**Kick-off: two-inch FPV freestyle quadcopter for flying schools**

Our customer runs a chain of drone-flying schools. It owns its craft and pays for every repair, and pupils crash many times a day. It wants a small camera quadcopter on two-inch propellers, flown through goggles, ready to fly except for the pack. We plan 400 a year.

**What it must work with**
- The schools' packs: two cells, 7.4 V, 450 mAh, 28 g, with an XT30 connector. The pilot straps the pack on by hand and pulls with up to 20 N.
- Their analog 5.8 GHz goggles and 2.4 GHz handsets.
- Their stock of 14 mm wide cameras, which have one M2 thread in each side. The pilot sets the view by hand, anywhere from level to 30 degrees up.
- Their carry cases, whose compartments are 150 by 130 mm. The craft goes in with its propellers on.

**Targets**
- Dry mass 57 g.
- Full thrust at least 3.5 times the take-off weight.
- A hard landing that puts 60 N under one rotor must leave no damage.
- After a fall of 1 m onto a hard floor, either way up and with the pack on, the frame may be bent but not broken.
- Instructors do the repairs at a folding table. Propellers, and whatever meets the ground, must change without soldering.
- Use is in halls and over dry ground, never in rain.

**Money**
The schools will pay 240 euros each. Tooling has to be earned back at our volume, so think hard before asking for a large tool.

**Who builds it**
A small model-aircraft workshop. It has no dust extraction for routing carbon or glass sheet, and its filament printers can't run flexible material.

Please come back with a layout, the main numbers and an honest list of what falls short.

## Design

## What the memo asks of the structure

Three loads set the frame: 60 N under one rotor, 20 N of strap pull, and a 1 m fall with the pack on. At about 93 g take-off mass that fall carries 0.093 × 9.81 × 1 = 0.9 J. A 60 N landing also shakes the centre of mass at 60 / 0.093 = 645 m/s², or 66 g, and parts near the struck rotor harder. Rotor thrust is small beside these.

Dry use allows an open frame with no housing.

## Four propellers around one camera

The 14 mm camera sits in the nose between two upright plates, whose outer faces are 9.75 mm from the centreline. The 52 mm propellers must miss them.

| Layout | Result |
|---|---|
| Square, 95 mm diagonal | Rotors 33.6 mm off the centreline: blades overlap the camera plates by 2.2 mm |
| Square, 77.2 mm spacing | Clears, but is 129 mm long in a 130 mm compartment, with longer arms |
| Wide: 77.2 across, 55.4 fore and aft | Clears the plates by 2.8 mm; 3.4 mm between neighbouring discs |

The wide layout wins. Its diagonal is 95 mm.

## Arms that bend before they break

A moulded shell needs a large tool, which 400 craft a year at this price can't carry. The frame is therefore two flat routed plates, 22 mm apart on four standoffs.

The worst landing meets the outer edge of a foot, 11.5 mm beyond the motor axis and about 36.5 mm from the weakest section of the arm. That section is 6.5 mm wide and 2.5 mm thick: 6 × 60 × 36.5 / (6.5 × 2.5²) = about 325 MPa.

| Arm material | Verdict |
|---|---|
| Carbon laminate | Lightest, but the workshop can't rout it, and it could snap in the 1 m fall |
| Phenolic laminate | At about 130 MPa it needs 5 mm for the same margin: no lighter, and it snaps |
| Aluminium 6061-T6 | Yields at about 276 MPa, so it bends |
| Aluminium 7075-T6, 2.5 mm | Yields at about 503 MPa: chosen |

A 21 mm window under the board saves 2.4 g.

The top plate carries the pack. Strap pull at mid-span gives 20 × 36.4 × 29.2 / 65.6 = 324 N mm on about 14 mm of net width, 1.5 mm thick: 62 MPa. An upside-down fall is far worse. I estimate 400 MPa beside the rear screws, still to be tested, so this plate is 7075-T6 too.

## Thrust, and a limit on it

Each rotor is a bought 1202.5 outrunner of 11,500 rpm/V driving its propeller directly. Torque is 60 / (2π × 11,500) = 0.83 mN m per amp: 4.2 mN m at its rated 5 A and 5.8 at its 7 A peak.

At 7.4 V these propellers would draw 10 A each. The firmware therefore holds each motor to 5.5 V, which gives 7 A and an estimated 0.9 N. Four motors then draw less than 28 A from the pack, under the XT30's 30 A peak. Hover needs 0.093 × 9.81 / 4 = 0.23 N a rotor, or about 1.5 mN m, well inside the rating.

The hubs push onto the 1.5 mm shafts and grip over about 5.5 mm. Two 1.5 × 4 × 2 bearings carry each shaft.

## One board, turned 45 degrees

Separate boards for control, motors and video would stack under the top plate, but each extra bare 30 mm board adds about 1.7 g to a craft that is already heavy. One board carries everything.

Set square, its corners would come within 1.6 mm of the propeller discs in plan. Turned 45 degrees it keeps 5.9 mm, and each edge faces a motor. It stands on grommets 3.7 mm above the plate, so the 2.9 mm sockets beneath it clear by 0.8 mm.

## Camera tilt and the two aerials

Silicone inserts sit squeezed between camera and side plates, and their friction holds the angle. The 2.1 g camera's centre of mass lies about 1 mm ahead of the axis, so a landing turns it with about 2.1 g × 645 m/s² × 1 mm = 1.4 N mm, and more under a front rotor. A straight-fronted top plate would stop the lens at about 28 degrees, so its nose is forked. Travel is then 9 degrees down to 36 up.

The video antenna leans back 43 degrees above horizontal in a soft holder on the rear standoffs. The control aerial is a quarter-wave wire over the board.

## Materials and processes

| Piece | Material | Process | What that asks of the shape |
|---|---|---|---|
| Bottom and top plates | 7075-T6 | Routed in one set-up, anodised | Flat; rounded inside corners |
| Side plates | Phenolic laminate | Routed | Reliefs beside the tabs |
| Standoffs | 6061-T6 hexagon bar | Sawn, faced, drilled, tapped | Same at both ends |
| Motor guards | TPU | Injection moulded | 1 degree draft; one mould fits all four arms |
| Antenna holder | TPU | Injection moulded | Loose pin for the slanted bore |
| Camera inserts | Silicone | Pressed in a mould | Flat parting face |
| Battery pads | CR rubber | Die cut | Constant thickness |
| Flight board | FR4, eight layers | Etched, placed, reflowed | Parts on both sides |
| Control aerial | Copper wire | Bent | One bend |

Soft parts would normally be printed at this volume, but the printers can't run them. The moulds are small. Motors, propellers, camera, video antenna, plugs, fuse, grommets and screws are bought.

## Leads

Three 0.8 mm leads run along each arm under shrink sleeve to the nearest board edge. Two 20 AWG leads pass under the top plate and out through its tail notch to the XT30. On the plug's plus pin sits a 20 A fuse, 3.1 mm square and 10.1 mm long; the lead is soldered to its other end, and one sleeve covers both joints. Without it a lead chafed in a crash could short the pack and start a fire. A 30 A fuse would hardly notice the 4 × 10 = 40 A of a failed firmware limit. Three camera wires have a loop of slack for the tilt. The video coax crosses the board to the antenna stem.

## Assembly and repair

1. Slide sleeves and guards onto the arms, then screw on the motors.
2. Fit the board screws and lower nuts, the board on its grommets, and the upper nuts.
3. Push the rear standoffs into the antenna holder, which sets their angle, and screw all four standoffs down.
4. Fit the video antenna. Solder the fuse to the XT30's plus pin, then solder the power lead and shrink its sleeves.
5. Lower the camera in with its side plates; the top plate then traps their tabs.
6. Stick on the pads and push on the propellers.

The arm sleeves are shrunk once the motor leads lie in them, and the leads are soldered once the board is in. Propellers pull off their shafts. A guard slides off after four screws. The camera unplugs.

## Check against the memo

| Target | Verdict |
|---|---|
| Dry mass 57 g | **Missed**: about 65.5 g. The alloy plates weigh about 9 g more than carbon ones. Question to the schools, before the plates are released: will they take 65.5 g, or rather carbon plates cut by another shop, which could snap in the 1 m fall where alloy bends? Those would give 65.5 − 9 = 56.5 g, to be weighed. |
| Thrust 3.5 × weight | 4 × 0.9 / 0.91 = about 4 by calculation; to be tested |
| 60 N under one rotor | Met by the frame for a single landing: 325 MPa against 503. With many crashes a day, the arms' fatigue life has to be worked out before release. Grip of camera and antenna to be tested |
| Strap pull 20 N | Met: 62 MPa against 503 |
| 1 m fall | To be tested. An estimated 100 N on a foot's outer edge gives 540 MPa, so an arm may bend |
| Compartment 150 × 130 mm | Met: 129 × 117 mm |
| Tilt, level to 30 degrees | Range met; grip to be tested |
| Their 14 mm cameras | Width met: 14 + 2 × 1.25 = 16.5 mm between the side plates. The schools must say which plugs theirs have |
| Pack, goggles, handset | XT30 fitted; both radio links to be tested |
| Repair without soldering | Met for propellers, guards and the video antenna, which unplugs. **Missed** for the XT30, which can hit the floor upside down |
| 240 euros | Not costed. Flat plates, bought motors and one guard mould serve it, but all three moulds must be costed over 400 craft a year before they are ordered |

Weak spots, still open:
- A bent arm means a new bottom plate and a full strip-down, with the motor leads unsoldered to fit new sleeves. A new motor, fuse or XT30 needs soldering. Will the schools take that? If not, these leads need plugs.
- The board is a new circuit. Neither radio has been tuned, and several chips' pin numbers need checking against their data sheets. The pins come first, before boards are ordered.
- Motor current depends on the firmware limit. There is no switch; the XT30 is the only hard cut.
- The antenna holder grips its standoffs by stretch alone, and its mould pin is placed by hand. If it slips in the landing test, its collars must be made tighter.

To settle before any craft goes to a school:
- If the fuse blows in flight, the craft drops. Full throttle draws up to 28 A, 1.4 times its rating, for seconds at a time. That it holds this, and that its solder joints stand the tug of a pack thrown off in a crash, is to be tested.
- A failed firmware limit would still let 40 A through a 30 A plug. That is twice the fuse's rating, at which it may take a minute to open, and the pack is empty after 0.45 × 3600 / 40 = 40 s. A current cut on the board that works without the firmware has to be worked out; the model doesn't have it.

design.py (build123d, millimetres) builds the pieces and their assembly, and ends with product, the parts list, where each made piece names the folder of its shop programs. Its other words: bodies: what moves as one, the first standing still; joins: how the copies of a body hold; joints: a tree, each at 0 in the pose drawn; holds_by: the pair that keeps a setting, or hand, or load; stops: copies that meet at the end of a range; cables: drawn only; order: each copy with the way it comes from, and how far; show: about six seconds of the product at work; in_place: wound, tied or threaded where it sits; yearly: how many are made in a year; spec: the ratings, loads, sizes and flows of such a product; drives: what moves each axis; tools: tool points with their payload; balances: it walks, flies, swims or balances. Part 1 of 2:

FILE: design.py
"""Two-inch freestyle FPV quadcopter: plate frame, four outrunners, one flight board, analog camera.

The nose points to -x and the craft's left side to -y. It stands on its four motor guards.
"""
import functools
import math

from build123d import *


# ---------------------------------------------------------------- frame
ALLOY, LAMINATE = "aluminium 7075-T6", "phenolic laminate"
ELASTOMER = "TPU"
DRAFT = 1
GUARD_FLOOR = 1.8
BOTTOM_T, TOP_T, SIDE_T, EDGE_BREAK = 2.5, 1.5, 1.5, 0.25
CLEAR_HEIGHT = 22
DECK = GUARD_FLOOR + BOTTOM_T
CEILING = DECK + CLEAR_HEIGHT
ROOF = CEILING + TOP_T
MOTOR_X, MOTOR_Y = 27.7, 38.6
FRONT_ARM_ANGLE, REAR_ARM_ANGLE = 118, 58
ARM_W = 6.4
FRONT_POST, REAR_POST = (-36.4, 9.6), (29.2, 7.1)
POST_AF, POST_THREAD, POST_DRILLED = 4, 5.5, 7  # thread and hole depths
M2, M2_PITCH, M2_CORE, M2_CLEAR = 2, 0.4, 1.6, 2.2
MOTOR_PCD, MOTOR_RELIEF = 9, 4  # M2 on a circle of 9, the usual face of 11xx and 12xx motors
TIP_HOLE_AT, TIP_HOLE_D = 7.3, 3
NOSE_HOLE, TAIL_HOLE = (-29.5, 11), (26.2, 9.2)  # x, diameter
MIDDLE_HOLE_D = 21
STACK_PITCH, WIDE_STACK_PITCH = 25.5, 26.5  # whoop board patterns, turned 45 degrees
SMALL_STACK_PITCH = 20  # 20 x 20 stack pattern
STACK_R = STACK_PITCH / math.sqrt(2)
SIDE_Y, SIDE_FRONT, SIDE_REAR = 9, -34, -18.4
TAB_X, TAB_L = -28.6, 4.6
SLOT_L, SLOT_W, SLOT_R = 5.4, 1.7, 0.55
TAB_RELIEF_D = 1.2  # lets the routed tab's shoulders seat
PIVOT_X, PIVOT_Z = -27.1, 17.5
WINDOW_L, WINDOW_H = 7.8, 5.6

# Outlines are corners (x, y, radius) of the right half.
ARM_END = [(-7, ARM_W / 2, 2), (-4.2, 7, 2.4), (0.3, 4.5, 3), (4.6, 6.8, 2.2), (10.2, 2.2, 3.5)]  # along and across the arm
NOSE_EDGE = [(-37.7, 0, 9), (-35.9, 5.3, 2.5), (-39, 7.9, 2), (-39, 12.2, 2.5)]
NOSE_SIDE_Y, VALLEY_Y, WAIST_Y = 12.3, 14, 8.8
EAR_EDGE = [(-4.4, VALLEY_Y, 2), (-2.4, 21, 2.4), (2.4, 21, 2.4), (4.4, VALLEY_Y, 2)]
TAIL_EDGE = [(23, WAIST_Y, 6), (27, 9.8, 6), (32, 9.8, 2.6), (32, 4, 4), (33.1, 0, 8)]
TOP_EDGE = [(-31.1, 0, 12), (-31.8, 5.2, 3.5), (-38.8, 7.9, 2.1), (-38.8, 12.1, 2.3), (-28, 11.5, 60), (-18.5, 12, 12), (-13.5, 13.8, 6),
            (-5, 12.3, 20), (2.5, 12.9, 18), (10.2, 15.4, 6.5), (19.5, 10.2, 14), (32.2, 9.9, 2.8), (32.2, 3.2, 2), (28, 0, 1.5)]
TOP_MIDDLE_WINDOWS = [[(-28.1, 2.1, 0.8), (-24.7, 4.6, 0.8), (-21.4, 1.7, 0.8)],
                      [(6.2, 0, 1.2), (11.2, 3.8, 1), (15.6, 0, 1)]]
TOP_SIDE_WINDOWS = [[(-18.4, 3, 0.6), (-5.4, 3, 0.6), (-14.1, 8.2, 0.6)],
                    [(-7, 8.1, 0.7), (-1.5, 3.1, 2), (3.9, 3.1, 3), (11.9, 8.1, 0.8), (8.2, 11, 2), (0.5, 8.3, 14)],
                    [(14.5, 5.3, 0.6), (23, 0.9, 1), (28, 5.3, 0.6)]]
PAD_W, PAD_L, PAD_T, PAD_HEEL = 19.6, 8.3, 2, 1.7
PAD_EDGE = [(0, PAD_W / 2, 0.7), (PAD_HEEL, PAD_W / 2, 1), (PAD_L, 0, 1.5)]
FRONT_PAD_X, REAR_PAD_X = -21.2, 19

# ---------------------------------------------------------------- screws
HEAD_D, HEAD_H, LOW_HEAD_H, HEAD_R, KEY_AF = 3.5, 1.3, 1.1, 0.6, 1.3  # M2 button heads, usual and low
FRAME_SCREW_L, BOARD_SCREW_L, CAMERA_SCREW_L = 6, 12, 4  # the camera takes no longer ones
# Two screws of each motor bear on the arm itself, so that nothing soft lies in their clamp, and the other two hold the guard.
# All four end 0.7 or more under the winding, and the longer ones would clear it even with the sole cut through
MOTOR_SCREW_L, GUARD_SCREW_L = 4, 4.5
NUT_AF, NUT_H = 4, 1.6  # ISO 4032 M2

# ---------------------------------------------------------------- motor guard
GUARD_PLAY, GUARD_WALL, GUARD_H = 0.3, 1, 4.8
GUARD_WALL_FROM, GUARD_FLOOR_FROM = 3.6, -6.4
LIP_FROM, LIP_GAP, LIP_T = 9, 0.3, 1
SOLE_T = 0.8  # under the motor; the foot beyond it has the floor's full height
GUARD_HOLE_D, GUARD_BORE_D, GUARD_RELIEF_D, SOLE_SQUEEZE = 2.2, 3.9, 3.4, 0.2

# ---------------------------------------------------------------- 1202.5 motor, z from its foot
SHAFT_D, SHAFT_TOP, SHAFT_END = 1.5, 13.5, -0.9
BELL_D, BELL_RIM, BELL_SHOULDER, BELL_TOP, BELL_HUB_D = 16, 2.8, 5.9, 7.5, 9
BELL_WALL, BELL_ROOF = 0.5, 0.8
VENT_D, VENT_ARC_R, VENT_ARC_AT, SPOKE_W = 14.4, 7.5, 11.7, 0.8
BASE_D, BASE_H, BASE_LOBE_D = 9, 2, 3.6
TUBE_D, TUBE_TOP, TUBE_BORE = 5, 5.9, 3.2
BEARING_D, BEARING_W, BEARING_RACE_D = 4, 2, 2.3  # 681X, 1.5 x 4 x 2
BEARING_SEATS = (0.2, TUBE_TOP - BEARING_W)
STATOR_D, STATOR_H, STATOR_Z, TEETH = 12, 2.5, 3.1, 9
YOKE_D, TOOTH_W, SHOE_T, SLOT_GAP = 6.4, 1.1, 0.5, 0.9
COIL_T, COIL_FROM, COIL_TO = 0.55, 3.3, 5.3
MAGNETS, AIR_GAP, MAGNET_T, MAGNET_ARC, FLUX_T = 12, 0.15, 0.6, 24, 0.75
SHIM_D, SHIM_T, CLIP_D, CLIP_T, GROOVE_D = 2.3, 0.3, 3, 0.3, 1.1
MOTOR_KV, VOLTS = 11500, 7.4

# ---------------------------------------------------------------- propeller, z from the hub's underside
HUB_D, HUB_H, HUB_DRAFT = 9.6, 6, 0.6
HUB_BORE, HUB_LEAD_IN = 1.49, 0.3  # pushed on the 1.5 shaft, which it grips over its whole length
HUB_SCREW_PITCH = 5  # T-mount, two M2
HUB_WELL_D, HUB_WELL_H, HUB_WELL_AT = 1.1, 0.3, 3.9  # a shallow well at each blade's root
HUB_POCKET_D, HUB_POCKET_H, HUB_POCKET_AT = 2, 4.6, 2.75
BLADES, BLADE_CAMBER, TRAILING_T = 3, 0.04, 0.12
BLADE = [  # radius; arc from the blade's axis and height, of the leading and of the trailing edge; thickness, which flares into the hub
    (3.6, 4.6, 4.8, -2.9, 2.5, 2.4),
    (4.8, 5.3, 5.4, -3, 2.2, 2.2),
    (6.5, 6.1, 6.3, -3, 1.5, 1.6),
    (8.5, 7.1, 6.9, -2.9, 0.6, 1.1),
    (10.5, 8.2, 7.4, -2.8, -0.6, 0.95),
    (12.5, 9, 7.5, -2.1, 0.3, 0.85),
    (15, 8.8, 7.2, -1.4, 1.4, 0.8),
    (18, 7.8, 6.3, -0.9, 2, 0.7),
    (21, 6, 5.3, -0.7, 2.3, 0.55),
    (23.5, 4.5, 4.2, -0.7, 2.6, 0.45),
    (25, 3, 3.5, -0.6, 2.7, 0.35),
    (25.5, 1, 3, -0.6, 2.7, 0.3),
    (26, -0.2, 2.7, -0.7, 2.6, 0.2)]

# ---------------------------------------------------------------- flight board, turned 45 degrees
BOARD_W, BOARD_T, BOARD_R, BOARD_TURN = 30, 1, 2.2, 45
BOARD_HOLE_D, BOARD_SLIT_W = 3, 1.2
GROMMET_D, GROMMET_FOOT, GROMMET_HEAD = 4.3, 2.1, 2.5  # as the upper nut squeezes it
GROMMET_Z = DECK + NUT_H  # the lower nut clamps the screw to the plate
BOARD_Z = GROMMET_Z + GROMMET_FOOT
BOARD_TOP = BOARD_Z + BOARD_T
PAD_ROW, MOTOR_PAD_AT, MOTOR_PAD_PITCH = 13.5, 5.2, 1.6  # solder pads, in the board's own axes
PLUS_PAD, MINUS_PAD = (2.6, -13.1), (5.7, -13.1)
BATTERY_HOLE_D, MOTOR_HOLE_D, AERIAL_HOLE_D = 1.7, 0.9, 0.6
UFL_AT, AERIAL_AT = (-11.8, 2.2), (-0.7, 13.6)
CAMERA_SOCKET_AT, USB_SOCKET_AT = (-12.4, 5.9), (12.4, -6.4)
SH_DEPTH, SH_H, SH_PITCH, SH_PLUG_OUT, SH_GRIP = 4.2, 2.9, 1, 2, 0.04  # JST SH, side entry
AERIAL_D, AERIAL_L, AERIAL_RISE, AERIAL_BEND, AERIAL_HEADING = 0.4, 29, 2.9, 1, -11.5

# ---------------------------------------------------------------- camera
CAMERA_W, CAMERA_FRONT, CAMERA_BACK, CAMERA_TILT = 14, 3, 6, 15  # 14 mm nano camera
LENS_D, LENS_REACH, LENS_RING_L, LENS_THREAD_D, LENS_GLASS_D = 9.4, 10.2, 3, 7, 4
CAMERA_WALL, CAMERA_THREAD, SENSOR_BACK = 0.8, 3, 3.4
FLANGE_L, FLANGE_H = 12, 10
FLANGE_T = SIDE_Y - SIDE_T / 2 - CAMERA_W / 2
INSERT_BORE_D, INSERT_BORE_H = 3.9, 0.9
INSERT_GRIP, FLANGE_SQUEEZE = 0.3, 0.2  # the silicone is larger than its window and thicker than its gap
TILT_RANGE = (-24, 21)  # from 9 degrees down, on the board's nut, to 36 up, under the top plate

# ---------------------------------------------------------------- antenna and its holder
COLLAR_AF, COLLAR_Z, COLLAR_H = 6.2, 15.9, 6.4
COLLAR_GRIP, LEAD_IN = 0.3, 0.3  # the closed collars stretch over the standoffs
BRIDGE_FROM, BRIDGE_TO = 31.4, 33.4
RIB_FROM, RIB_H = 29.2, 4  # carries the bridge over the stem
ANTENNA_ANGLE, MOUTH_X, MOUTH_Z = 43, 40.2, 23.4
SOCKET_W, SOCKET_H, SOCKET_L, SOCKET_R = 7.2, 6.2, 14, 2
NOTCH_W, NOTCH_L = 1.6, 3.5  # in the top of its mouth
STEM_D, STEM_IN, STEM_OUT, COAX_D = 3.5, 17, 9.3, 1.3  # the stem passes right through the holder
SOCKET_BORE = 3.2  # stretches over the coax's plug, and then over the stem
NECK_D, NECK_L = 6, 2.9
CAP_D, CAP_L, CAP_R, CAP_SEAM = 16.2, 13, 2, 3
CAP_WALL = 0.8

# ---------------------------------------------------------------- battery lead
XT30_W, XT30_T, XT30_L, XT30_PITCH, XT30_PIN_D = 10.2, 5.2, 11, 5, 2  # Amass XT30U-M
XT30_AT, XT30_ANGLE, XT30_LEAN, XT30_TWIST = (47.2, 0.8, 47.24), 52, -4, 16
XT30_CUP = 2.2
FUSE_W, FUSE_L = 3.1, 10.1  # between the plug's plus pin and its lead
LEAD_D, SHRINK_D, SHRINK_L, SHRINK_STRAIGHT = 1.8, 2.7, 9 + FUSE_L, 4 + FUSE_L
PHASE_D, SIGNAL_D = 0.8, 0.6
SLEEVE_T, SLEEVE_GRIP = 0.3, 0.03
SLEEVE = [(-27.5, 1.7), (-24, 1.1), (-19, 1), (-14, 1.2), (-8.6, 2.2)]  # along the arm, room over it


# ================================================================ helpers
def turned(x, y, angle):
    c, s = math.cos(math.radians(angle)), math.sin(math.radians(angle))
    return x * c - y * s, x * s + y * c


def both_sides(half):
    """The corners of a half outline, followed by their mirror images."""
    return half + [(x, -y, r) for x, y, r in reversed(half) if y]


def rounded(corners):
    """A face inside a polygon whose corners each have their own radius."""
    with BuildSketch(mode=Mode.PRIVATE) as sketch:
        with BuildLine():
            arcs = []
            for before, (x, y, r), after in zip(corners[-1:] + corners, corners, corners[1:] + corners[:1]):
                corner = Vector(x, y)
                back, on = ((Vector(*p[:2]) - corner).normalized() for p in (before, after))
                half = math.radians(back.get_angle(on)) / 2
                reach, crown = r / math.tan(half), r / math.sin(half) - r
                arcs.append((corner + back * reach, corner + (back + on).normalized() * crown, corner + on * reach))
            for arc, following in zip(arcs, arcs[1:] + arcs[:1]):
                ThreePointArc(*arc)
                Line(arc[2], following[0])
        make_face()
    face = sketch.face()
    return face if face.normal_at().Z > 0 else -face


def arm_edge(side, y=None):
    """Corners of the right front (-1) or right rear (1) arm, from its front edge round to its rear edge."""
    angle = REAR_ARM_ANGLE if side > 0 else FRONT_ARM_ANGLE
    place = lambda u, v: tuple(a + b for a, b in zip((side * MOTOR_X, MOTOR_Y), turned(u, v, angle)))
    root = lambda v, y: (place(0, v)[0] - (place(0, v)[1] - y) / math.tan(math.radians(angle)), y)
    front, rear = ((VALLEY_Y, 2), (WAIST_Y, 5)) if side > 0 else ((NOSE_SIDE_Y, 3), (VALLEY_Y, 2))
    return [(*root(ARM_W / 2, front[0]), front[1]), *((*place(u, v), r) for u, v, r in both_sides(ARM_END)), (*root(-ARM_W / 2, rear[0]), rear[1])]


# name: x, y, heading of the arm, hand (1 turns anticlockwise from above), heading of the first blade
ROTORS = {
    "front left": (-MOTOR_X, -MOTOR_Y, -FRONT_ARM_ANGLE, 1, 51),
    "rear left": (MOTOR_X, -MOTOR_Y, -REAR_ARM_ANGLE, -1, 91),
    "rear right": (MOTOR_X, MOTOR_Y, REAR_ARM_ANGLE, 1, 15),
    "front right": (-MOTOR_X, MOTOR_Y, FRONT_ARM_ANGLE, -1, 92)}
ARMS = [Pos(x, y) * Rot(0, 0, heading) for x, y, heading, _, _ in ROTORS.values()]
POSTS = [(x, side * y) for x, y in (FRONT_POST, REAR_POST) for side in (-1, 1)]
STACK = [turned(STACK_R, 0, 90 * k) for k in range(4)]
MOTOR_HOLES = [turned(MOTOR_PCD / 2, 0, 45 + 90 * k) for k in range(4)]
ARM_SEATS, SOLE_SEATS = MOTOR_HOLES[0::2], MOTOR_HOLES[1::2]
TAB_SLOTS = [(TAB_X, side * SIDE_Y) for side in (-1, 1)]
UPSIDE_DOWN = Rot(180, 0, 0)


# ================================================================ frame
def make_bottom_plate():
    with BuildPart() as plate:
        with BuildSketch():
            add(rounded(both_sides(NOSE_EDGE + arm_edge(-1) + EAR_EDGE + arm_edge(1) + TAIL_EDGE)))
            for x, d in (NOSE_HOLE, TAIL_HOLE, (0, MIDDLE_HOLE_D)):
                with Locations((x, 0)):
                    Circle(d / 2, mode=Mode.SUBTRACT)
        extrude(amount=BOTTOM_T)
        chamfer(plate.faces().sort_by(Axis.Z)[-1].edges(), EDGE_BREAK)
        with BuildSketch():
            with Locations(*TAB_SLOTS):
                RectangleRounded(SLOT_L, SLOT_W, SLOT_R)
            travel = (WIDE_STACK_PITCH - STACK_PITCH) / math.sqrt(2)
            with PolarLocations(STACK_R + travel / 2, 4):
                SlotCenterToCenter(travel, M2_CLEAR)
        extrude(amount=BOTTOM_T, mode=Mode.SUBTRACT)
        with Locations(*POSTS):
            Hole(M2_CLEAR / 2)
        with GridLocations(SMALL_STACK_PITCH, SMALL_STACK_PITCH, 2, 2):
            Hole(M2_CLEAR / 2)
        with Locations(*ARMS):
            Hole(MOTOR_RELIEF / 2)
            with Locations(*MOTOR_HOLES):
                Hole(M2_CLEAR / 2)
            with Locations((TIP_HOLE_AT, 0)):
                Hole(TIP_HOLE_D / 2)
    return plate.part


def make_top_plate():
    with BuildPart() as plate:
        with BuildSketch():
            add(rounded(both_sides(TOP_EDGE)))
            for half in TOP_MIDDLE_WINDOWS:
                add(rounded(both_sides(half)), mode=Mode.SUBTRACT)
            for window in TOP_SIDE_WINDOWS:
                for side in (-1, 1):
                    add(rounded([(x, side * y, r) for x, y, r in window]), mode=Mode.SUBTRACT)
        extrude(amount=TOP_T)
        chamfer(plate.faces().sort_by(Axis.Z)[-1].edges(), EDGE_BREAK)
        with BuildSketch():
            with Locations(*TAB_SLOTS):
                RectangleRounded(SLOT_L, SLOT_W, SLOT_R)
        extrude(amount=TOP_T, mode=Mode.SUBTRACT)
        with Locations(*POSTS):
            Hole(M2_CLEAR / 2)
    return plate.part


def make_side_plate():
    """Lies flat: x as in the craft, y up from the bottom plate."""
    with BuildPart() as plate:
        with BuildSketch():
            with Locations((SIDE_FRONT, 0)):
                Rectangle(SIDE_REAR - SIDE_FRONT, CLEAR_HEIGHT, align=Align.MIN)
            with Locations((TAB_X, -BOTTOM_T)):
                Rectangle(TAB_L, BOTTOM_T + CLEAR_HEIGHT + TOP_T, align=(Align.CENTER, Align.MIN))
            with Locations((TAB_X, CLEAR_HEIGHT / 2)):
                with GridLocations(TAB_L + TAB_RELIEF_D, CLEAR_HEIGHT, 2, 2):
                    Circle(TAB_RELIEF_D / 2, mode=Mode.SUBTRACT)
            with Locations((PIVOT_X, PIVOT_Z - DECK)):
                SlotOverall(WINDOW_L, WINDOW_H, mode=Mode.SUBTRACT)
        extrude(amount=SIDE_T)
    return plate.part


def make_standoff():
    with BuildPart() as post:
        with BuildSketch():
            RegularPolygon(POST_AF / 2, 6, major_radius=False)
        extrude(amount=CLEAR_HEIGHT)
        for end in (Plane.XY.offset(CLEAR_HEIGHT), -Plane.XY):
            with Locations(end):
                Hole(M2 / 2, POST_THREAD)
                Hole(M2_CORE / 2, POST_DRILLED)
    return post.part


def make_battery_pad():
    with BuildPart() as pad:
        with BuildSketch():
            add(rounded(both_sides(PAD_EDGE)))
        extrude(amount=PAD_T)
    return pad.part


def make_camera_insert():
    """z points outward from the camera's side."""
    with BuildPart() as insert:
        with BuildSketch(Plane.XY.offset(FLANGE_T)):
            SlotOverall(FLANGE_L, FLANGE_H)
        extrude(amount=-FLANGE_T - FLANGE_SQUEEZE)
        with BuildSketch(Plane.XY.offset(FLANGE_T)):
            SlotOverall(WINDOW_L + INSERT_GRIP, WINDOW_H + INSERT_GRIP)
        extrude(amount=SIDE_T)
        with Locations((0, 0, FLANGE_T + SIDE_T)):
            CounterBoreHole(M2 / 2, INSERT_BORE_D / 2, INSERT_BORE_H)
    return insert.part


def make_motor_guard():
    """x points outward along the arm. The arm's end slides in under the lip."""
    with BuildSketch() as arm_end:
        add(rounded(both_sides([(2 * ARM_END[0][0], ARM_W / 2, 1)] + ARM_END)))
    with BuildSketch() as room:
        offset(arm_end.sketch, GUARD_PLAY)
    with BuildPart() as guard:
        with BuildSketch() as foot:
            offset(arm_end.sketch, GUARD_PLAY + GUARD_WALL)
            split(bisect_by=Plane.YZ.offset(GUARD_WALL_FROM))
            fillet(foot.vertices().group_by(Axis.X)[0], GUARD_WALL / 2)
        extrude(amount=DECK + LIP_GAP + LIP_T, taper=DRAFT)
        with Locations((LIP_FROM, 0, GUARD_H)):
            Box(2 * LIP_FROM, 4 * ARM_W, LIP_T, align=(Align.MAX, Align.CENTER, Align.MIN), mode=Mode.SUBTRACT)
        with BuildSketch(Plane.XY.offset(GUARD_FLOOR)):
            add(room.sketch)
        extrude(amount=BOTTOM_T + LIP_GAP, mode=Mode.SUBTRACT)
        with BuildSketch(Plane.XY.offset(GUARD_FLOOR)):
            add(room.sketch)
            split(bisect_by=Plane.YZ.offset(LIP_FROM), keep=Keep.BOTTOM)
        extrude(amount=GUARD_H, mode=Mode.SUBTRACT)
        chamfer(guard.faces().sort_by(Axis.Z)[-1].edges(), 0.3)
        with BuildSketch(Plane.XY.offset(GUARD_FLOOR)):
            add(room.sketch)
            split(bisect_by=Plane.YZ.offset(GUARD_FLOOR_FROM))
        extrude(amount=-SOLE_T)
        Hole(GUARD_RELIEF_D / 2)
        with Locations(*ARM_SEATS):
            Hole(GUARD_BORE_D / 2, GUARD_FLOOR)
        with Locations(*[Pos(x, y) * UPSIDE_DOWN for x, y in SOLE_SEATS]):
            CounterBoreHole(GUARD_HOLE_D / 2, GUARD_BORE_D / 2, GUARD_FLOOR - SOLE_T, GUARD_FLOOR)
    return guard.part


ANTENNA = Plane((MOUTH_X, 0, MOUTH_Z), x_dir=(0, 1, 0), z_dir=(math.cos(math.radians(ANTENNA_ANGLE)), 0, math.sin(math.radians(ANTENNA_ANGLE))))
HOLDER_AT = Pos(REAR_POST[0], 0, COLLAR_Z)
HOLDER_MOUTH = Plane(HOLDER_AT.inverse() * ANTENNA.location)
COLLARS = [(0, side * REAR_POST[1]) for side in (-1, 1)]


def make_antenna_holder():
    rib, front, back = (x - REAR_POST[0] for x in (RIB_FROM, BRIDGE_FROM, BRIDGE_TO))
    middle, corner = (front + back) / 2, COLLAR_AF / math.sqrt(3)
    with BuildPart() as holder:
        with BuildSketch(HOLDER_MOUTH):
            RectangleRounded(SOCKET_W, SOCKET_H, SOCKET_R)
        extrude(amount=-SOCKET_L)
        split(bisect_by=Plane.XY)
        split(bisect_by=Plane.YZ.offset(middle))
        with BuildSketch():
            with Locations(*COLLARS):
                RegularPolygon(COLLAR_AF / 2, 6, major_radius=False)
            Polygon((front, -REAR_POST[1]), (corner, -REAR_POST[1]), (back, -SOCKET_W / 2), (back, SOCKET_W / 2),
                    (corner, REAR_POST[1]), (front, REAR_POST[1]), align=None)
        extrude(amount=COLLAR_H, taper=DRAFT)
        with BuildSketch():
            with Locations((rib, 0)):
                Rectangle(middle - rib, 2 * REAR_POST[1], align=(Align.MIN, Align.CENTER))
        extrude(amount=RIB_H, taper=DRAFT)
        with BuildSketch():
            with Locations(*COLLARS):
                RegularPolygon((POST_AF - COLLAR_GRIP) / 2, 6, major_radius=False)
        extrude(amount=COLLAR_H, mode=Mode.SUBTRACT)
        ends = [face for face in holder.faces().filter_by(Plane.XY) if face.inner_wires()]
        chamfer([edge for face in ends for wire in face.inner_wires() for edge in wire.edges()], LEAD_IN)
        with Locations(HOLDER_MOUTH):
            CounterSinkHole(SOCKET_BORE / 2, SOCKET_BORE / 2 + LEAD_IN, SOCKET_L, counter_sink_angle=60)
        with BuildSketch(HOLDER_MOUTH):
            Rectangle(NOTCH_W, SOCKET_H, align=(Align.CENTER, Align.MIN))
        extrude(amount=-NOTCH_L, mode=Mode.SUBTRACT)
    return holder.part


# ================================================================ propellers
def faired(rows):
    """Three rows for each gap, on the cubic B-spline that the given rows control; it keeps the first and the last."""
    rows = [[2 * a - b for a, b in zip(*rows[:2])], *rows, [2 * a - b for a, b in zip(rows[-1], rows[-2])]]
    weights = lambda t: ((1 - t) ** 3, 3 * t ** 3 - 6 * t ** 2 + 4, 3 * (1 - t) ** 3 - 6 * (1 - t) ** 2 + 4, t ** 3)
    return [[sum(w * value for w, value in zip(weights(t), column)) / 6 for column in zip(*rows[k:k + 4])]
            for k in range(len(rows) - 3) for t in (0, 1 / 3, 2 / 3)] + [rows[-2]]


def blade_section(row, hand):
    """A cambered aerofoil of the four-digit family, in the upright plane through the row's two edge points."""
    radius, lead_arc, lead_z, trail_arc, trail_z, thickness = row
    lead, trail = (Vector(*turned(radius, 0, hand * math.degrees(arc / radius)), z) for arc, z in ((lead_arc, lead_z), (trail_arc, trail_z)))
    chord = trail - lead
    up = chord.cross(Vector(0, 0, 1)).cross(chord).normalized()

    def point(angle):  # -180 at the trailing edge's underside, 0 at the nose, 180 at its upper side
        t = (1 - math.cos(math.radians(angle))) / 2
        half = thickness * (1.48 * math.sqrt(t) - 0.63 * t - 1.76 * t ** 2 + 1.42 * t ** 3 - 0.51 * t ** 4) + TRAILING_T * t / 2
        return lead + chord * t + up * (4 * BLADE_CAMBER * chord.length * t * (1 - t) + math.copysign(half, angle))
    angles = [-180, -120, -80, -45, -20, 0, 20, 45, 80, 120, 180]
    points = [point(angle) for angle in angles]
    return Face(Wire([Edge.make_spline(points, parameters=[math.sin(math.radians(a / 3)) for a in angles]), Edge.make_line(points[-1], points[0])]))


@functools.cache
def propeller(hand):
    with BuildPart(mode=Mode.PRIVATE) as blade:
        loft([blade_section(row, hand) for row in faired(BLADE)])
    with BuildPart() as prop:
        with BuildSketch(Plane.XY.offset(HUB_H / 2)):
            Circle(HUB_D / 2)
        extrude(amount=HUB_H / 2, both=True, taper=HUB_DRAFT)
        with PolarLocations(0, BLADES):
            add(blade.part)
        with Locations(-Plane.XY):
            CounterSinkHole(HUB_BORE / 2, HUB_BORE / 2 + HUB_LEAD_IN, counter_sink_angle=90)
        with BuildSketch(Plane.XY.offset(HUB_H)):
            with PolarLocations(HUB_SCREW_PITCH / 2, 2, 90):
                Circle(M2_CLEAR / 2)
        extrude(amount=-HUB_H, taper=HUB_DRAFT, mode=Mode.SUBTRACT)
        with BuildSketch(Plane.XY.offset(HUB_H)):
            with PolarLocations(HUB_WELL_AT, BLADES):
                Circle(HUB_WELL_D / 2)
        extrude(amount=-HUB_WELL_H, taper=20, mode=Mode.SUBTRACT)
        with BuildSketch():
            with PolarLocations(HUB_POCKET_AT, 2):
                Circle(HUB_POCKET_D / 2)
        extrude(amount=HUB_POCKET_H, taper=1, mode=Mode.SUBTRACT)
    return prop.part


def make_propeller_ccw():
    return propeller(1)


def make_propeller_cw():
    return propeller(-1)


# ================================================================ motor
def ring(outer, inner, height, z=0):
    with BuildPart() as part:
        with BuildSketch(Plane.XY.offset(z)):
            Circle(outer / 2)
            Circle(inner / 2, mode=Mode.SUBTRACT)
        extrude(amount=height)
    return part.part


def make_motor_base():
    with BuildPart() as base:
        with BuildSketch() as foot:
            Circle(BASE_D / 2)
            with Locations(*MOTOR_HOLES):
                Circle(BASE_LOBE_D / 2)
            fillet([v for v in foot.vertices() if abs(math.hypot(v.X, v.Y) - BASE_D / 2) < 0.01 and abs(v.Y) > 0.01], 1.5)
        extrude(amount=BASE_H)
        for d, top in ((YOKE_D - 0.6, STATOR_Z), (TUBE_D, TUBE_TOP)):
            Cylinder(d / 2, top, align=(Align.CENTER, Align.CENTER, Align.MIN))
        with Locations((0, 0, TUBE_TOP)):
            CounterBoreHole(TUBE_BORE / 2, BEARING_D / 2, BEARING_W)
        with Locations(-Plane.XY):
            Hole(BEARING_D / 2, BEARING_SEATS[0] + BEARING_W)
        with Locations(*[(x, y, BASE_H) for x, y in MOTOR_HOLES]):
            Hole(M2 / 2, BASE_H)
    return base.part


def make_stator_core():
    with BuildPart() as core:
        with BuildSketch(Plane.XY.offset(STATOR_Z)):
            Circle(STATOR_D / 2)
            Circle(STATOR_D / 2 - SHOE_T, mode=Mode.SUBTRACT)
            with PolarLocations(STATOR_D / 2, TEETH, 180 / TEETH):
                Rectangle(4 * SHOE_T, SLOT_GAP, mode=Mode.SUBTRACT)
            with PolarLocations(0, TEETH):
                Rectangle(STATOR_D / 2 - SHOE_T / 2, TOOTH_W, align=(Align.MIN, Align.CENTER))
            Circle(YOKE_D / 2)
            Circle(TUBE_D / 2, mode=Mode.SUBTRACT)
        extrude(amount=STATOR_H)
    return core.part


def make_stator_winding():
    """Nine coils, and under them the ring of their links, where the three leads end."""
    with BuildPart(mode=Mode.PRIVATE) as coil:
        with BuildSketch(Plane.YZ.offset(COIL_FROM)):
            with Locations((0, STATOR_Z + STATOR_H / 2)):
                RectangleRounded(TOOTH_W + 2 * COIL_T, STATOR_H + 2 * COIL_T, 0.8)
                Rectangle(TOOTH_W, STATOR_H, mode=Mode.SUBTRACT)
        extrude(amount=COIL_TO - COIL_FROM)
    with BuildPart() as winding:
        with BuildSketch(Plane.XY.offset(BASE_H + 0.2)):
            Circle(COIL_TO - 0.2)
            Circle(COIL_TO - 1, mode=Mode.SUBTRACT)
        extrude(amount=COIL_T)
        with PolarLocations(0, TEETH):
            add(coil.part)
    return winding.part


def make_bell():
    r, hub = BELL_D / 2, BELL_HUB_D / 2
    eave = BELL_SHOULDER + 0.3
    with BuildPart() as bell:
        with BuildSketch(Plane.XZ):
            Polygon((r - BELL_WALL, BELL_RIM), (r, BELL_RIM), (r, BELL_SHOULDER), (r - 0.5, eave + 0.2), (hub, BELL_TOP), (SHAFT_D / 2, BELL_TOP),
                    (SHAFT_D / 2, TUBE_TOP), (BEARING_RACE_D / 2, TUBE_TOP), (BEARING_D / 2, eave + 0.2), (hub, BELL_TOP - BELL_ROOF),
                    (r - BELL_WALL, STATOR_Z + STATOR_H + 0.1), align=None)
        revolve(axis=Axis.Z)
        with BuildSketch(Plane.XY.offset(BELL_RIM)):
            Circle(VENT_D / 2)
            with PolarLocations(VENT_ARC_AT, 3, 60):
                Circle(VENT_ARC_R + SPOKE_W, mode=Mode.SUBTRACT)
            Circle(hub, mode=Mode.SUBTRACT)
        extrude(amount=BELL_TOP, mode=Mode.SUBTRACT)
        with BuildSketch(Plane.XY.offset(BELL_RIM)):
            with PolarLocations(VENT_ARC_AT, 3, 60):
                Circle(VENT_ARC_R)
            Circle(VENT_D / 2, mode=Mode.INTERSECT)
        extrude(amount=BELL_TOP, mode=Mode.SUBTRACT)
        with PolarLocations(HUB_SCREW_PITCH / 2, 2, 90):
            Hole(M2 / 2)
    return bell.part


def make_flux_ring():
    outer = BELL_D - 2 * BELL_WALL
    return ring(outer, outer - 2 * FLUX_T, STATOR_Z + STATOR_H + 0.1 - BELL_RIM, BELL_RIM)


def make_magnet():
    with BuildPart() as magnet:
        with BuildSketch(Plane.XZ):
            with Locations((STATOR_D / 2 + AIR_GAP, STATOR_Z)):
                Rectangle(MAGNET_T, STATOR_H, align=Align.MIN)
        revolve(axis=Axis.Z, revolution_arc=MAGNET_ARC)
    return magnet.part


def make_motor_shaft():
    with BuildPart() as shaft:
        with BuildSketch(Plane.XY.offset(SHAFT_END)):
            Circle(SHAFT_D / 2)
        extrude(amount=SHAFT_TOP - SHAFT_END)
        chamfer(shaft.edges().filter_by(GeomType.CIRCLE), 0.15)
        with BuildSketch(Plane.XY.offset(BEARING_SEATS[0] - SHIM_T)):
            Circle(SHAFT_D)
            Circle(GROOVE_D / 2, mode=Mode.SUBTRACT)
        extrude(amount=-CLIP_T, mode=Mode.SUBTRACT)
    return shaft.part


def make_shaft_clip():
    with BuildPart() as clip:
        with BuildSketch():
            Circle(CLIP_D / 2)
            Circle(GROOVE_D / 2, mode=Mode.SUBTRACT)
            Rectangle(CLIP_D, 0.8 * GROOVE_D, align=(Align.MIN, Align.CENTER), mode=Mode.SUBTRACT)
        extrude(amount=CLIP_T)
    return clip.part


def make_shaft_shim():
    return ring(SHIM_D, SHAFT_D, SHIM_T)


def make_bearing_outer():
    """Outer ring with its shields and balls."""
    return ring(BEARING_D, BEARING_RACE_D + 0.06, BEARING_W)


def make_bearing_inner():
    return ring(BEARING_RACE_D, SHAFT_D, BEARING_W)


def make_arm_sleeve():
    """Shrink tube round the arm and the three motor leads; z from the arm's underside."""
    def section(u, room, wall):
        side, top = ARM_W / 2 + wall, BOTTOM_T + room + wall
        corners = both_sides([(-wall, side, wall + 0.05), (BOTTOM_T + 0.6 * wall + 0.05, side, wall + 0.05), (top, 1.8 * PHASE_D + wall / 2, 1 + wall)])
        return Plane((u, 0, 0), x_dir=(0, 0, 1), z_dir=(1, 0, 0)) * rounded(corners)
    with BuildPart() as sleeve:
        loft([section(u, room, SLEEVE_T) for u, room in SLEEVE])
        loft([section(u, room, -SLEEVE_GRIP) for u, room in SLEEVE], mode=Mode.SUBTRACT)
    return sleeve.part


# ================================================================ screws and nuts
def button_screw(length, head):
    with BuildPart() as screw:
        Cylinder(HEAD_D / 2, head, align=(Align.CENTER, Align.CENTER, Align.MIN))
        fillet(screw.edges().sort_by(Axis.Z)[-1], HEAD_R)
        Cylinder(M2 / 2, length, align=(Align.CENTER, Align.CENTER, Align.MAX))
        chamfer(screw.edges().sort_by(Axis.Z)[0], 0.25)
        with BuildSketch(Plane.XY.offset(head)):
            RegularPolygon(KEY_AF / 2, 6, major_radius=False)
        extrude(amount=-0.7 * head, mode=Mode.SUBTRACT)
    return screw.part


def make_board_nut():
    with BuildPart() as nut:
        with BuildSketch():
            RegularPolygon(NUT_AF / 2, 6, major_radius=False, rotation=30)
        extrude(amount=NUT_H)
        with BuildSketch(Plane.XZ):
            Polygon((M2 / 2, 0), (NUT_AF / 2, 0), (NUT_AF / 2 + 0.5, 0.3), (NUT_AF / 2 + 0.5, NUT_H - 0.3), (NUT_AF / 2, NUT_H), (M2 / 2, NUT_H), align=None)
        revolve(axis=Axis.Z, mode=Mode.INTERSECT)
    return nut.part


# ================================================================ electronics
def on_edge(k, out, along):
    """A place in the board's axes, given outward to motor k's edge and along it toward the side corner."""
    return [(-out, -along), (-along, -out), (out, along), (along, out)][k]


def motor_pad(k, lane):
    return on_edge(k, PAD_ROW, MOTOR_PAD_AT + lane * MOTOR_PAD_PITCH)


def make_flight_board():
    with BuildPart() as board:
        with BuildSketch():
            RectangleRounded(BOARD_W, BOARD_W, BOARD_R)
            with PolarLocations(STACK_R, 4, 45):
                Circle(BOARD_HOLE_D / 2, mode=Mode.SUBTRACT)
                Rectangle(BOARD_HOLE_D, BOARD_SLIT_W, align=(Align.MIN, Align.CENTER), mode=Mode.SUBTRACT)
        extrude(amount=BOARD_T)
        with Locations(AERIAL_AT):
            Hole(AERIAL_HOLE_D / 2)
        with Locations(PLUS_PAD, MINUS_PAD):
            Hole(BATTERY_HOLE_D / 2)
        with Locations(*[motor_pad(k, lane) for k in range(4) for lane in (-1, 0, 1)]):
            Hole(MOTOR_HOLE_D / 2)
    return board.part


def make_grommet():
    with BuildPart() as grommet:
        Cylinder(GROMMET_D / 2, GROMMET_FOOT + BOARD_T + GROMMET_HEAD, align=(Align.CENTER, Align.CENTER, Align.MIN))
        fillet(grommet.edges().filter_by(GeomType.CIRCLE), 0.4)
        with BuildSketch(Plane.XY.offset(GROMMET_FOOT)):
            Circle(GROMMET_D)
            Circle(BOARD_HOLE_D / 2, mode=Mode.SUBTRACT)
        extrude(amount=BOARD_T, mode=Mode.SUBTRACT)
        Hole(M2 / 2)
    return grommet.part


def sh_socket(ways):
    """JST SH side entry socket: it stands on z = 0 and opens to +x."""
    with BuildPart() as socket:
        Box(SH_DEPTH, (ways + 2) * SH_PITCH, SH_H, align=(Align.CENTER, Align.CENTER, Align.MIN))
        with BuildSketch(Plane.YZ.offset(SH_DEPTH / 2)):
            with Locations((0, SH_H / 2)):
                Rectangle((ways + 1) * SH_PITCH, SH_H - 1)
        extrude(amount=-3, mode=Mode.SUBTRACT)
    return socket.part


def make_sh_plug():
    """Its three-way plug, in the socket's axes."""
    with BuildPart() as plug:
        with BuildSketch(Plane.YZ.offset(SH_DEPTH / 2)):
            with Locations((0, SH_H / 2)):
                Rectangle(4 * SH_PITCH + SH_GRIP, SH_H - 1 + SH_GRIP)
        extrude(amount=-3)
        with BuildSketch(Plane.YZ.offset(SH_DEPTH / 2)):
            with Locations((0, SH_H / 2)):
                Rectangle(5 * SH_PITCH, SH_H - 0.4)
        extrude(amount=SH_PLUG_OUT)
        with BuildSketch(Plane.YZ.offset(SH_DEPTH / 2 + SH_PLUG_OUT)):
            with Locations((0, SH_H / 2)):
                with GridLocations(SH_PITCH, 0, 3, 1):
                    Rectangle(0.7, 0.9)
        extrude(amount=-SH_PLUG_OUT, mode=Mode.SUBTRACT)
    return plug.part


def make_ufl_socket():
    with BuildPart() as socket:
        Box(2.6, 2.6, 0.4, align=(Align.CENTER, Align.CENTER, Align.MIN))
        Cylinder(1, 1.3, align=(Align.CENTER, Align.CENTER, Align.MIN))
    return socket.part


def make_ufl_plug():
    """The coax leaves along +x."""
    with BuildPart() as plug:
        with BuildSketch(Plane.XY.offset(0.4)):
            with Locations((0.7, 0)):
                RectangleRounded(4.6, 3.4, 0.5)
        extrude(amount=2.5)
        chamfer(plug.faces().sort_by(Axis.Z)[-1].edges(), 0.3)
        with BuildSketch(Plane.YZ.offset(3)):
            with Locations((0, 2)):
                RectangleRounded(2, 1.7, 0.5)
        extrude(amount=1.3)
        with Locations(-Plane.XY):
            Hole(1, 1.3)
    return plug.part


def make_control_aerial():
    """Quarter wave at 2.4 GHz: up through the board, then along +x."""
    with BuildPart() as wire:
        with BuildLine() as path:
            FilletPolyline((0, 0, 0), (0, 0, AERIAL_RISE), (AERIAL_L + AERIAL_BEND, 0, AERIAL_RISE), radius=AERIAL_BEND)
        with BuildSketch():
            Circle(AERIAL_D / 2)
        sweep(path=path.wire())
    return wire.part


# The camera's own axes: origin on the tilt axis, z along the line of sight, x along the tilt axis, y down.
def make_camera_case():
    with BuildPart() as case:
        with BuildSketch(Plane.XY.offset(-CAMERA_BACK)):
            RectangleRounded(CAMERA_W, CAMERA_W, 1.5)
        extrude(amount=CAMERA_BACK + CAMERA_FRONT)
        chamfer(case.faces().sort_by(Axis.Z)[-1].edges(), 0.8)
        with BuildSketch(Plane.XY.offset(CAMERA_FRONT)):
            Circle(LENS_THREAD_D / 2 + 0.8)
        extrude(amount=1.5)
        with BuildSketch(Plane.XY.offset(-CAMERA_BACK)):
            RectangleRounded(CAMERA_W - 2 * CAMERA_WALL, CAMERA_W - 2 * CAMERA_WALL, 0.7)
        extrude(amount=CAMERA_BACK - SENSOR_BACK + 1, mode=Mode.SUBTRACT)
        Hole(LENS_THREAD_D / 2)
        with Locations(Plane.YZ.offset(CAMERA_W / 2), (-Plane.YZ).offset(CAMERA_W / 2)):
            Hole(M2 / 2, CAMERA_THREAD)
    return case.part


def make_camera_lens():
    front, r, neck = LENS_REACH, LENS_D / 2, LENS_THREAD_D / 2
    with BuildPart() as lens:
        with BuildSketch(Plane.XZ):
            Polygon((1.5, -1), (neck, -1), (neck, front - LENS_RING_L - 1), (r, front - LENS_RING_L), (r, front - 0.3), (r - 0.3, front), (r - 0.8, front),
                    (LENS_GLASS_D / 2 + 0.6, front - 0.9), (LENS_GLASS_D / 2, front - 0.9), (LENS_GLASS_D / 2, front - 2.4), (1.5, front - 2.4), align=None)
        revolve(axis=Axis.Z)
    return lens.part


def make_camera_glass():
    seat, r = LENS_REACH - 2.4, LENS_GLASS_D / 2
    with BuildPart() as glass:
        with BuildSketch(Plane.XZ):
            with BuildLine():
                Polyline((0, seat + 2.1), (0, seat), (r, seat), (r, seat + 1.5))
                TangentArc((0, seat + 2.1), (r, seat + 1.5), tangent=(1, 0))
            make_face()
        revolve(axis=Axis.Z)
    return glass.part


def make_camera_sensor():
    """Sensor board with its 1/3 inch chip"""
    with BuildPart() as sensor:
        with BuildSketch(Plane.XY.offset(-SENSOR_BACK)):
            RectangleRounded(CAMERA_W - 2 * CAMERA_WALL, CAMERA_W - 2 * CAMERA_WALL, 0.7)
        extrude(amount=1)
        with BuildSketch(Plane.XY.offset(-SENSOR_BACK + 1)):
            Rectangle(5.2, 4.2)
        extrude(amount=0.8)
    return sensor.part


# The antenna's own axes: origin in the holder's mouth, z outward.
CAP_FROM = STEM_OUT + NECK_L


def make_antenna_stem():
    with BuildPart() as stem:
        with BuildSketch(Plane.XY.offset(-STEM_IN)):
            Circle(STEM_D / 2)
        extrude(amount=STEM_IN + CAP_FROM + CAP_SEAM)
        chamfer(stem.edges().sort_by(Axis.Z)[0], 0.3)
    return stem.part


def make_antenna_base():
    r, seam = CAP_D / 2, CAP_FROM + CAP_SEAM
    with BuildPart() as base:
        with BuildSketch(Plane.XZ) as profile:
            Polygon((STEM_D / 2, STEM_OUT), (NECK_D / 2, STEM_OUT), (NECK_D / 2, CAP_FROM), (r, CAP_FROM), (r, seam - 0.15), (r - 0.15, seam), (r - CAP_WALL, seam),
                    (r - CAP_WALL, seam + 1), (r - 2 * CAP_WALL, seam + 1), (r - 2 * CAP_WALL, CAP_FROM + CAP_WALL), (STEM_D / 2, CAP_FROM + CAP_WALL), align=None)
            fillet(profile.vertices().sort_by_distance((r, CAP_FROM))[0], CAP_R)
            fillet([profile.vertices().sort_by_distance((NECK_D / 2, z))[0] for z in (STEM_OUT, CAP_FROM)], 0.5)
        revolve(axis=Axis.Z)
    return base.part


def make_antenna_cap():
    with BuildPart() as cap:
        with BuildSketch(Plane.XY.offset(CAP_FROM + CAP_SEAM)):
            Circle(CAP_D / 2)
        extrude(amount=CAP_L - CAP_SEAM)
        fillet(cap.edges().sort_by(Axis.Z)[-1], CAP_R)
        offset(amount=-CAP_WALL, openings=cap.faces().sort_by(Axis.Z)[0])
        chamfer(cap.faces().sort_by(Axis.Z)[0].outer_wire().edges(), 0.15)
    return cap.part


def make_antenna_element():
    """Feed disc and four slanted arms, for circular polarisation"""
    floor = CAP_FROM + CAP_SEAM
    with BuildPart(mode=Mode.PRIVATE) as arm:
        with BuildSketch(Plane.YZ.offset(4.2)):
            Polygon((-3, floor + 0.3), (-1.8, floor + 0.3), (3, floor + 7.5), (1.8, floor + 7.5), align=None)
        extrude(amount=0.4)
    with BuildPart() as element:
        with BuildSketch(Plane.XY.offset(floor)):
            Circle(6)
        extrude(amount=0.6)
        with PolarLocations(0, 4):
            add(arm.part)
    return element.part


# The plug's own axes: origin in its back, z toward the battery, x toward the minus pin.
def xt30_outline(width, thickness):
    return rounded(both_sides([(-width / 2, thickness / 2, 0.5), (width / 2 - 0.3 * thickness, thickness / 2, 1), (width / 2, 0.2 * thickness, 1)]))

def make_xt30_housing():
    with BuildPart() as housing:
        extrude(xt30_outline(XT30_W, XT30_T), XT30_L)
        with BuildSketch(Plane.XY.offset(1)):  # finger groove
            Rectangle(2 * XT30_W, 2 * XT30_T)
            add(xt30_outline(XT30_W - 0.7, XT30_T - 0.7), mode=Mode.SUBTRACT)
        extrude(amount=1.5, mode=Mode.SUBTRACT)
        with BuildSketch(Plane.XY.offset(XT30_L)):
            add(xt30_outline(XT30_W - 1.2, XT30_T - 1.2))
        extrude(amount=-6.5, mode=Mode.SUBTRACT)
        with GridLocations(XT30_PITCH, 0, 2, 1):
            Hole(XT30_PIN_D / 2)
    return housing.part


def make_xt30_pin():
    with BuildPart() as pin:
        with BuildSketch(Plane.XY.offset(-XT30_CUP)):
            Circle(XT30_PIN_D / 2)
        extrude(amount=XT30_CUP + XT30_L - 1)
        fillet(pin.edges().sort_by(Axis.Z)[-1], 0.7)
        with BuildSketch(Plane.XY.offset(XT30_L)):
            Rectangle(XT30_PIN_D, 0.3)
            Rectangle(0.3, XT30_PIN_D)
        extrude(amount=-4.5, mode=Mode.SUBTRACT)
    return pin.part


SHRINK_SWING = {"plus": 2, "minus": -0.2}  # how far each lead has bent toward the plug's minus side at the sleeve's end


def make_fuse():
    """One end cap lies on z = 0, against the pin's cup; the lead is soldered to the other."""
    with BuildPart() as fuse:
        Box(FUSE_W, FUSE_W, FUSE_L, align=(Align.CENTER, Align.CENTER, Align.MAX))
    return fuse.part


def lead_sleeve(swing, over_fuse=False):
    with BuildPart() as sleeve:
        with BuildLine() as path:
            FilletPolyline((0, 0, 0), (0, 0, -SHRINK_STRAIGHT), (swing, 0, -SHRINK_L), radius=7)
        for d, mode in ((SHRINK_D, Mode.ADD), (XT30_PIN_D, Mode.SUBTRACT)):
            with BuildSketch():
                Circle(d / 2)
            sweep(path=path.wire(), mode=mode)
            if over_fuse:
                wall = (d - XT30_PIN_D) / 2
                with Locations((0, 0, wall - XT30_CUP)):
                    Box(FUSE_W + 2 * wall, FUSE_W + 2 * wall, FUSE_L + 2 * wall, align=(Align.CENTER, Align.CENTER, Align.MAX), mode=mode)
    return sleeve.part


# ================================================================ places
BOARD = Pos(0, 0, BOARD_Z) * Rot(0, 0, BOARD_TURN)
UNDER_BOARD = Rot(180, 0, 0)
CAMERA_SOCKET = BOARD * Pos(*CAMERA_SOCKET_AT) * Rot(0, 0, 180) * UNDER_BOARD
USB_SOCKET = BOARD * Pos(*USB_SOCKET_AT) * UNDER_BOARD
UFL = BOARD * Pos(*UFL_AT, BOARD_T)
UFL_PLUG = UFL * Rot(0, 0, 6 - BOARD_TURN)
AERIAL = BOARD * Pos(*AERIAL_AT) * Rot(0, 0, AERIAL_HEADING - BOARD_TURN)
CAMERA = Pos(PIVOT_X, 0, PIVOT_Z) * Rot(0, CAMERA_TILT, 0) * Plane((0, 0, 0), x_dir=(0, 1, 0), z_dir=(-1, 0, 0)).location
CAMERA_OUTLET = CAMERA * Plane((-3.5, -3, -SENSOR_BACK - SH_DEPTH / 2), x_dir=(0, 0, -1), z_dir=(0, -1, 0)).location
XT30 = Pos(*XT30_AT) * Rot(0, 90 - XT30_ANGLE, 0) * Rot(-XT30_LEAN, 0, 0) * Rot(0, 0, 90 + XT30_TWIST)
PINS = {"plus": XT30 * Pos(-XT30_PITCH / 2, 0), "minus": XT30 * Pos(XT30_PITCH / 2, 0)}
STATORS = [arm * Pos(0, 0, DECK) for arm in ARMS]
BELLS = [Pos(x, y, DECK) * Rot(0, 0, blade) for x, y, _, _, blade in ROTORS.values()]
INSERTS = [Plane((PIVOT_X, side * CAMERA_W / 2, PIVOT_Z), x_dir=(1, 0, 0), z_dir=(0, side, 0)).location for side in (-1, 1)]

if __name__ == "__main__":
    side_plate, standoff, pad, insert, guard = make_side_plate(), make_standoff(), make_battery_pad(), make_camera_insert(), make_motor_guard()
    base, core, winding, bell, flux_ring, magnet = make_motor_base(), make_stator_core(), make_stator_winding(), make_bell(), make_flux_ring(), make_magnet()
    shaft, clip, shim, outer, inner = make_motor_shaft(), make_shaft_clip(), make_shaft_shim(), make_bearing_outer(), make_bearing_inner()
    frame_screw, motor_screw, guard_screw = button_screw(FRAME_SCREW_L, HEAD_H), button_screw(MOTOR_SCREW_L, LOW_HEAD_H), button_screw(GUARD_SCREW_L, LOW_HEAD_H)
    board_screw, camera_screw = button_screw(BOARD_SCREW_L, LOW_HEAD_H), button_screw(CAMERA_SCREW_L, LOW_HEAD_H)
    sleeve, grommet, nut, socket, plug, pin = make_arm_sleeve(), make_grommet(), make_board_nut(), sh_socket(3), make_sh_plug(), make_xt30_pin()
    assembly = Compound(children=[
        Pos(0, 0, GUARD_FLOOR) * make_bottom_plate(),  # Bottom plate-1
        Pos(0, 0, CEILING) * make_top_plate(),  # Top plate-1
        *[Pos(0, y + SIDE_T / 2, DECK) * Rot(90, 0, 0) * side_plate for _, y in TAB_SLOTS],  # Side plate
        *[Pos(x, y, DECK) * standoff for x, y in POSTS],  # Standoff
        *[Pos(x, y, GUARD_FLOOR) * UPSIDE_DOWN * frame_screw for x, y in POSTS],  # Frame screw
        *[Pos(x, y, ROOF) * frame_screw for x, y in POSTS],  # Frame screw
        Pos(FRONT_PAD_X, 0, ROOF) * pad,  # Battery pad-1
        Pos(REAR_PAD_X, 0, ROOF) * Rot(0, 0, 180) * pad,  # Battery pad-2
        *[arm * guard for arm in ARMS],  # Motor guard
        *[arm * Pos(0, 0, GUARD_FLOOR) * sleeve for arm in ARMS],  # Arm sleeve
        *[arm * Pos(x, y, GUARD_FLOOR) * UPSIDE_DOWN * motor_screw for arm in ARMS for x, y in ARM_SEATS],  # Motor screw
        *[arm * Pos(x, y, GUARD_FLOOR - SOLE_T + SOLE_SQUEEZE) * UPSIDE_DOWN * guard_screw for arm in ARMS for x, y in SOLE_SEATS],  # Guard screw
        *[place * base for place in STATORS],  # Motor base
        *[place * core for place in STATORS],  # Stator core
        *[place * winding for place in STATORS],  # Stator winding
        *[place * Pos(0, 0, z) * outer for place in STATORS for z in BEARING_SEATS],  # Bearing outer ring
        *[place * Pos(0, 0, z) * inner for place in BELLS for z in BEARING_SEATS],  # Bearing inner ring
        *[place * bell for place in BELLS],  # Bell
        *[place * flux_ring for place in BELLS],  # Flux ring
        *[place * Rot(0, 0, 360 / MAGNETS * k) * magnet for place in BELLS for k in range(MAGNETS)],  # Magnet
        *[place * shaft for place in BELLS],  # Motor shaft
        *[place * Pos(0, 0, BEARING_SEATS[0] - SHIM_T) * shim for place in BELLS],  # Shaft shim
        *[place * Pos(0, 0, BEARING_SEATS[0] - SHIM_T - CLIP_T) * clip for place in BELLS],  # Shaft clip
        *[place * Pos(0, 0, BELL_TOP) * make_propeller_ccw() for place in BELLS[0::2]],  # Propeller CCW
        *[place * Pos(0, 0, BELL_TOP) * make_propeller_cw() for place in BELLS[1::2]],  # Propeller CW
        BOARD * make_flight_board(),  # Flight board-1
        *[Pos(x, y, GROMMET_Z) * grommet for x, y in STACK],  # Grommet
        *[Pos(x, y, GUARD_FLOOR) * UPSIDE_DOWN * board_screw for x, y in STACK],  # Board screw
        *[Pos(x, y, z) * nut for z in (BOARD_TOP + GROMMET_HEAD, DECK) for x, y in STACK],  # Board nut
        USB_SOCKET * sh_socket(4),  # USB socket-1
        CAMERA_SOCKET * socket,  # Camera socket-1
        CAMERA_SOCKET * plug,  # Camera plug-1
        UFL * make_ufl_socket(),  # Antenna socket-1
        UFL_PLUG * make_ufl_plug(),  # Antenna plug-1
        AERIAL * make_control_aerial(),  # Control aerial-1
        *[place * insert for place in INSERTS],  # Camera insert
        *[place * Pos(0, 0, FLANGE_T + SIDE_T - INSERT_BORE_H) * camera_screw for place in INSERTS],  # Camera screw
        CAMERA * make_camera_case(),  # Camera case-1
        CAMERA * make_camera_lens(),  # Camera lens-1
        CAMERA * make_camera_glass(),  # Camera glass-1
        CAMERA * make_camera_sensor(),  # Camera sensor-1
        CAMERA_OUTLET * socket,  # Camera outlet-1
        CAMERA_OUTLET * plug,  # Camera plug-2
        HOLDER_AT * make_antenna_holder(),  # Antenna holder-1
        ANTENNA.location * make_antenna_stem(),  # Antenna stem-1
        ANTENNA.location * make_antenna_base(),  # Antenna base-1
        ANTENNA.location * make_antenna_element(),  # Antenna element-1
        ANTENNA.location * make_antenna_cap(),  # Antenna cap-1
        XT30 * make_xt30_housing(),  # XT30 housing-1
        *[place * pin for place in PINS.values()],  # XT30 pin
        PINS["plus"] * Pos(0, 0, -XT30_CUP) * make_fuse(),  # Fuse-1
        PINS["plus"] * lead_sleeve(SHRINK_SWING["plus"], over_fuse=True),  # Plus sleeve-1
        PINS["minus"] * lead_sleeve(SHRINK_SWING["minus"]),  # Minus sleeve-1
    ])


# ================================================================ product
def copies(piece, first, last=None):
    return [f"{piece}-{k}" for k in range(first, (last or first) + 1)]


def share(piece, motor, each=1):
    """The copies of a piece that belong to motor 0, 1, 2 or 3."""
    return copies(piece, motor * each + 1, (motor + 1) * each)


def fixed_parts(k):
    return share("Motor base", k) + share("Stator core", k) + share("Stator winding", k) + share("Bearing outer ring", k, 2)


def turning_parts(k):
    return [*share("Bell", k), *share("Flux ring", k), *share("Magnet", k, MAGNETS), *share("Motor shaft", k), *share("Bearing inner ring", k, 2),
            *share("Shaft shim", k), *share("Shaft clip", k)]


def screw(name, length, finish):
    return {"bought": f"{name} M2x{length}", "material": "steel", "finish": finish,
            "threads": [{"male": True, "d": M2, "pitch": M2_PITCH, "from": [0, 0, 0], "to": [0, 0, -length]}]}


def tapped(start, end):
    return {"male": False, "d": M2, "pitch": M2_PITCH, "from": list(start), "to": list(end)}


def part_of(unit, material, finish, grams, **more):
    return {"bought": unit, "material": material, "finish": finish, "grams": grams, **more}


def outward(k):
    return [*turned(1, 0, list(ROTORS.values())[k][2]), 0]


MOTOR = "brushless outrunner motor 1202.5, 11500 KV, 2S 7.4 V, 7 A peak"
PROPELLER = "propeller 2 x 2.2 inch, three blades, push-on for a 1.5 shaft"
FPV_CAMERA = "nano FPV camera 14 mm, 1200 TVL, 5 V 0.5 W"
VIDEO_ANTENNA = "5.8 GHz circularly polarised antenna with U.FL coax"
PLUG = "XT30U-M plug 15 A, 30 A peak"
PROPELLERS = ["Propeller CCW-1", "Propeller CW-1", "Propeller CCW-2", "Propeller CW-2"]
CAMERA_PARTS = ["Camera case-1", "Camera lens-1", "Camera glass-1", "Camera sensor-1", "Camera outlet-1"]
ANTENNA_PARTS = ["Antenna stem-1", "Antenna base-1", "Antenna element-1", "Antenna cap-1"]
TORQUE_PER_AMP = 60 / (2 * math.pi * MOTOR_KV)
RATED_AMPS, PEAK_AMPS, LOADED_RPM = 5, 7, 55000  # the motor's own: at the full 7.4 V it keeps its peak torque up to this speed
# These propellers would draw 10 A at the full voltage, for 1.4 N each at 42,000 rpm. The firmware's output limit, which follows the
# pack's voltage, holds each motor to 5.5 V, which gives 7 A and about 0.9 N
FULL_THRUST, STRAP_PULL, LANDING = 1.4, 20, 60  # N: one rotor without that limit; a hand that straps the pack down; a hard landing on one arm
UP, DOWN = [0, 0, 1], [0, 0, -1]


def way(place, point, heading, body="frame"):
    """A point of a cable and its direction there, both given in the axes of place."""
    at = (place * Pos(*point)).position
    return [body, list(at), list(((place * Pos(*point) * Pos(*heading)).position - at).normalized())]


def phase_lead(k, lane):
    """From the winding, along the arm under its sleeve, and up to one of three pads on the board's edge; lane is -1, 0 or 1."""
    x, y = list(ROTORS.values())[k][:2]
    across, lie = lane * math.copysign(1, x * y) * (PHASE_D + 0.05), DECK + PHASE_D / 2 + 0.05
    along = MOTOR_PAD_AT + lane * MOTOR_PAD_PITCH
    at_board = lambda point, heading: way(BOARD, (*on_edge(k, *point[:2]), point[2]), (*on_edge(k, *heading[:2]), heading[2]))
    return {"d": PHASE_D, "finish": "black rubber", "through": [
        way(ARMS[k], (0.2 - COIL_TO, across, DECK + BASE_H + 0.3), (-1, 0, -0.2)),
        way(ARMS[k], (SLEEVE[-1][0], across, lie + 0.9), (-1, 0, -0.25)),
        way(ARMS[k], (SLEEVE[-2][0] - 1, across, lie), (-1, 0, 0)),
        way(ARMS[k], (SLEEVE[0][0] + 1.5, across, lie + 0.1), (-1, 0, 0.1)),
        at_board((BOARD_W / 2 + 1.6, along - 3.3 - 0.4 * lane, 0.3), (-1, 1.2, 1.5)),
        at_board((PAD_ROW, along, BOARD_T + PHASE_D / 2), (-1, 0.4, -0.15))]}
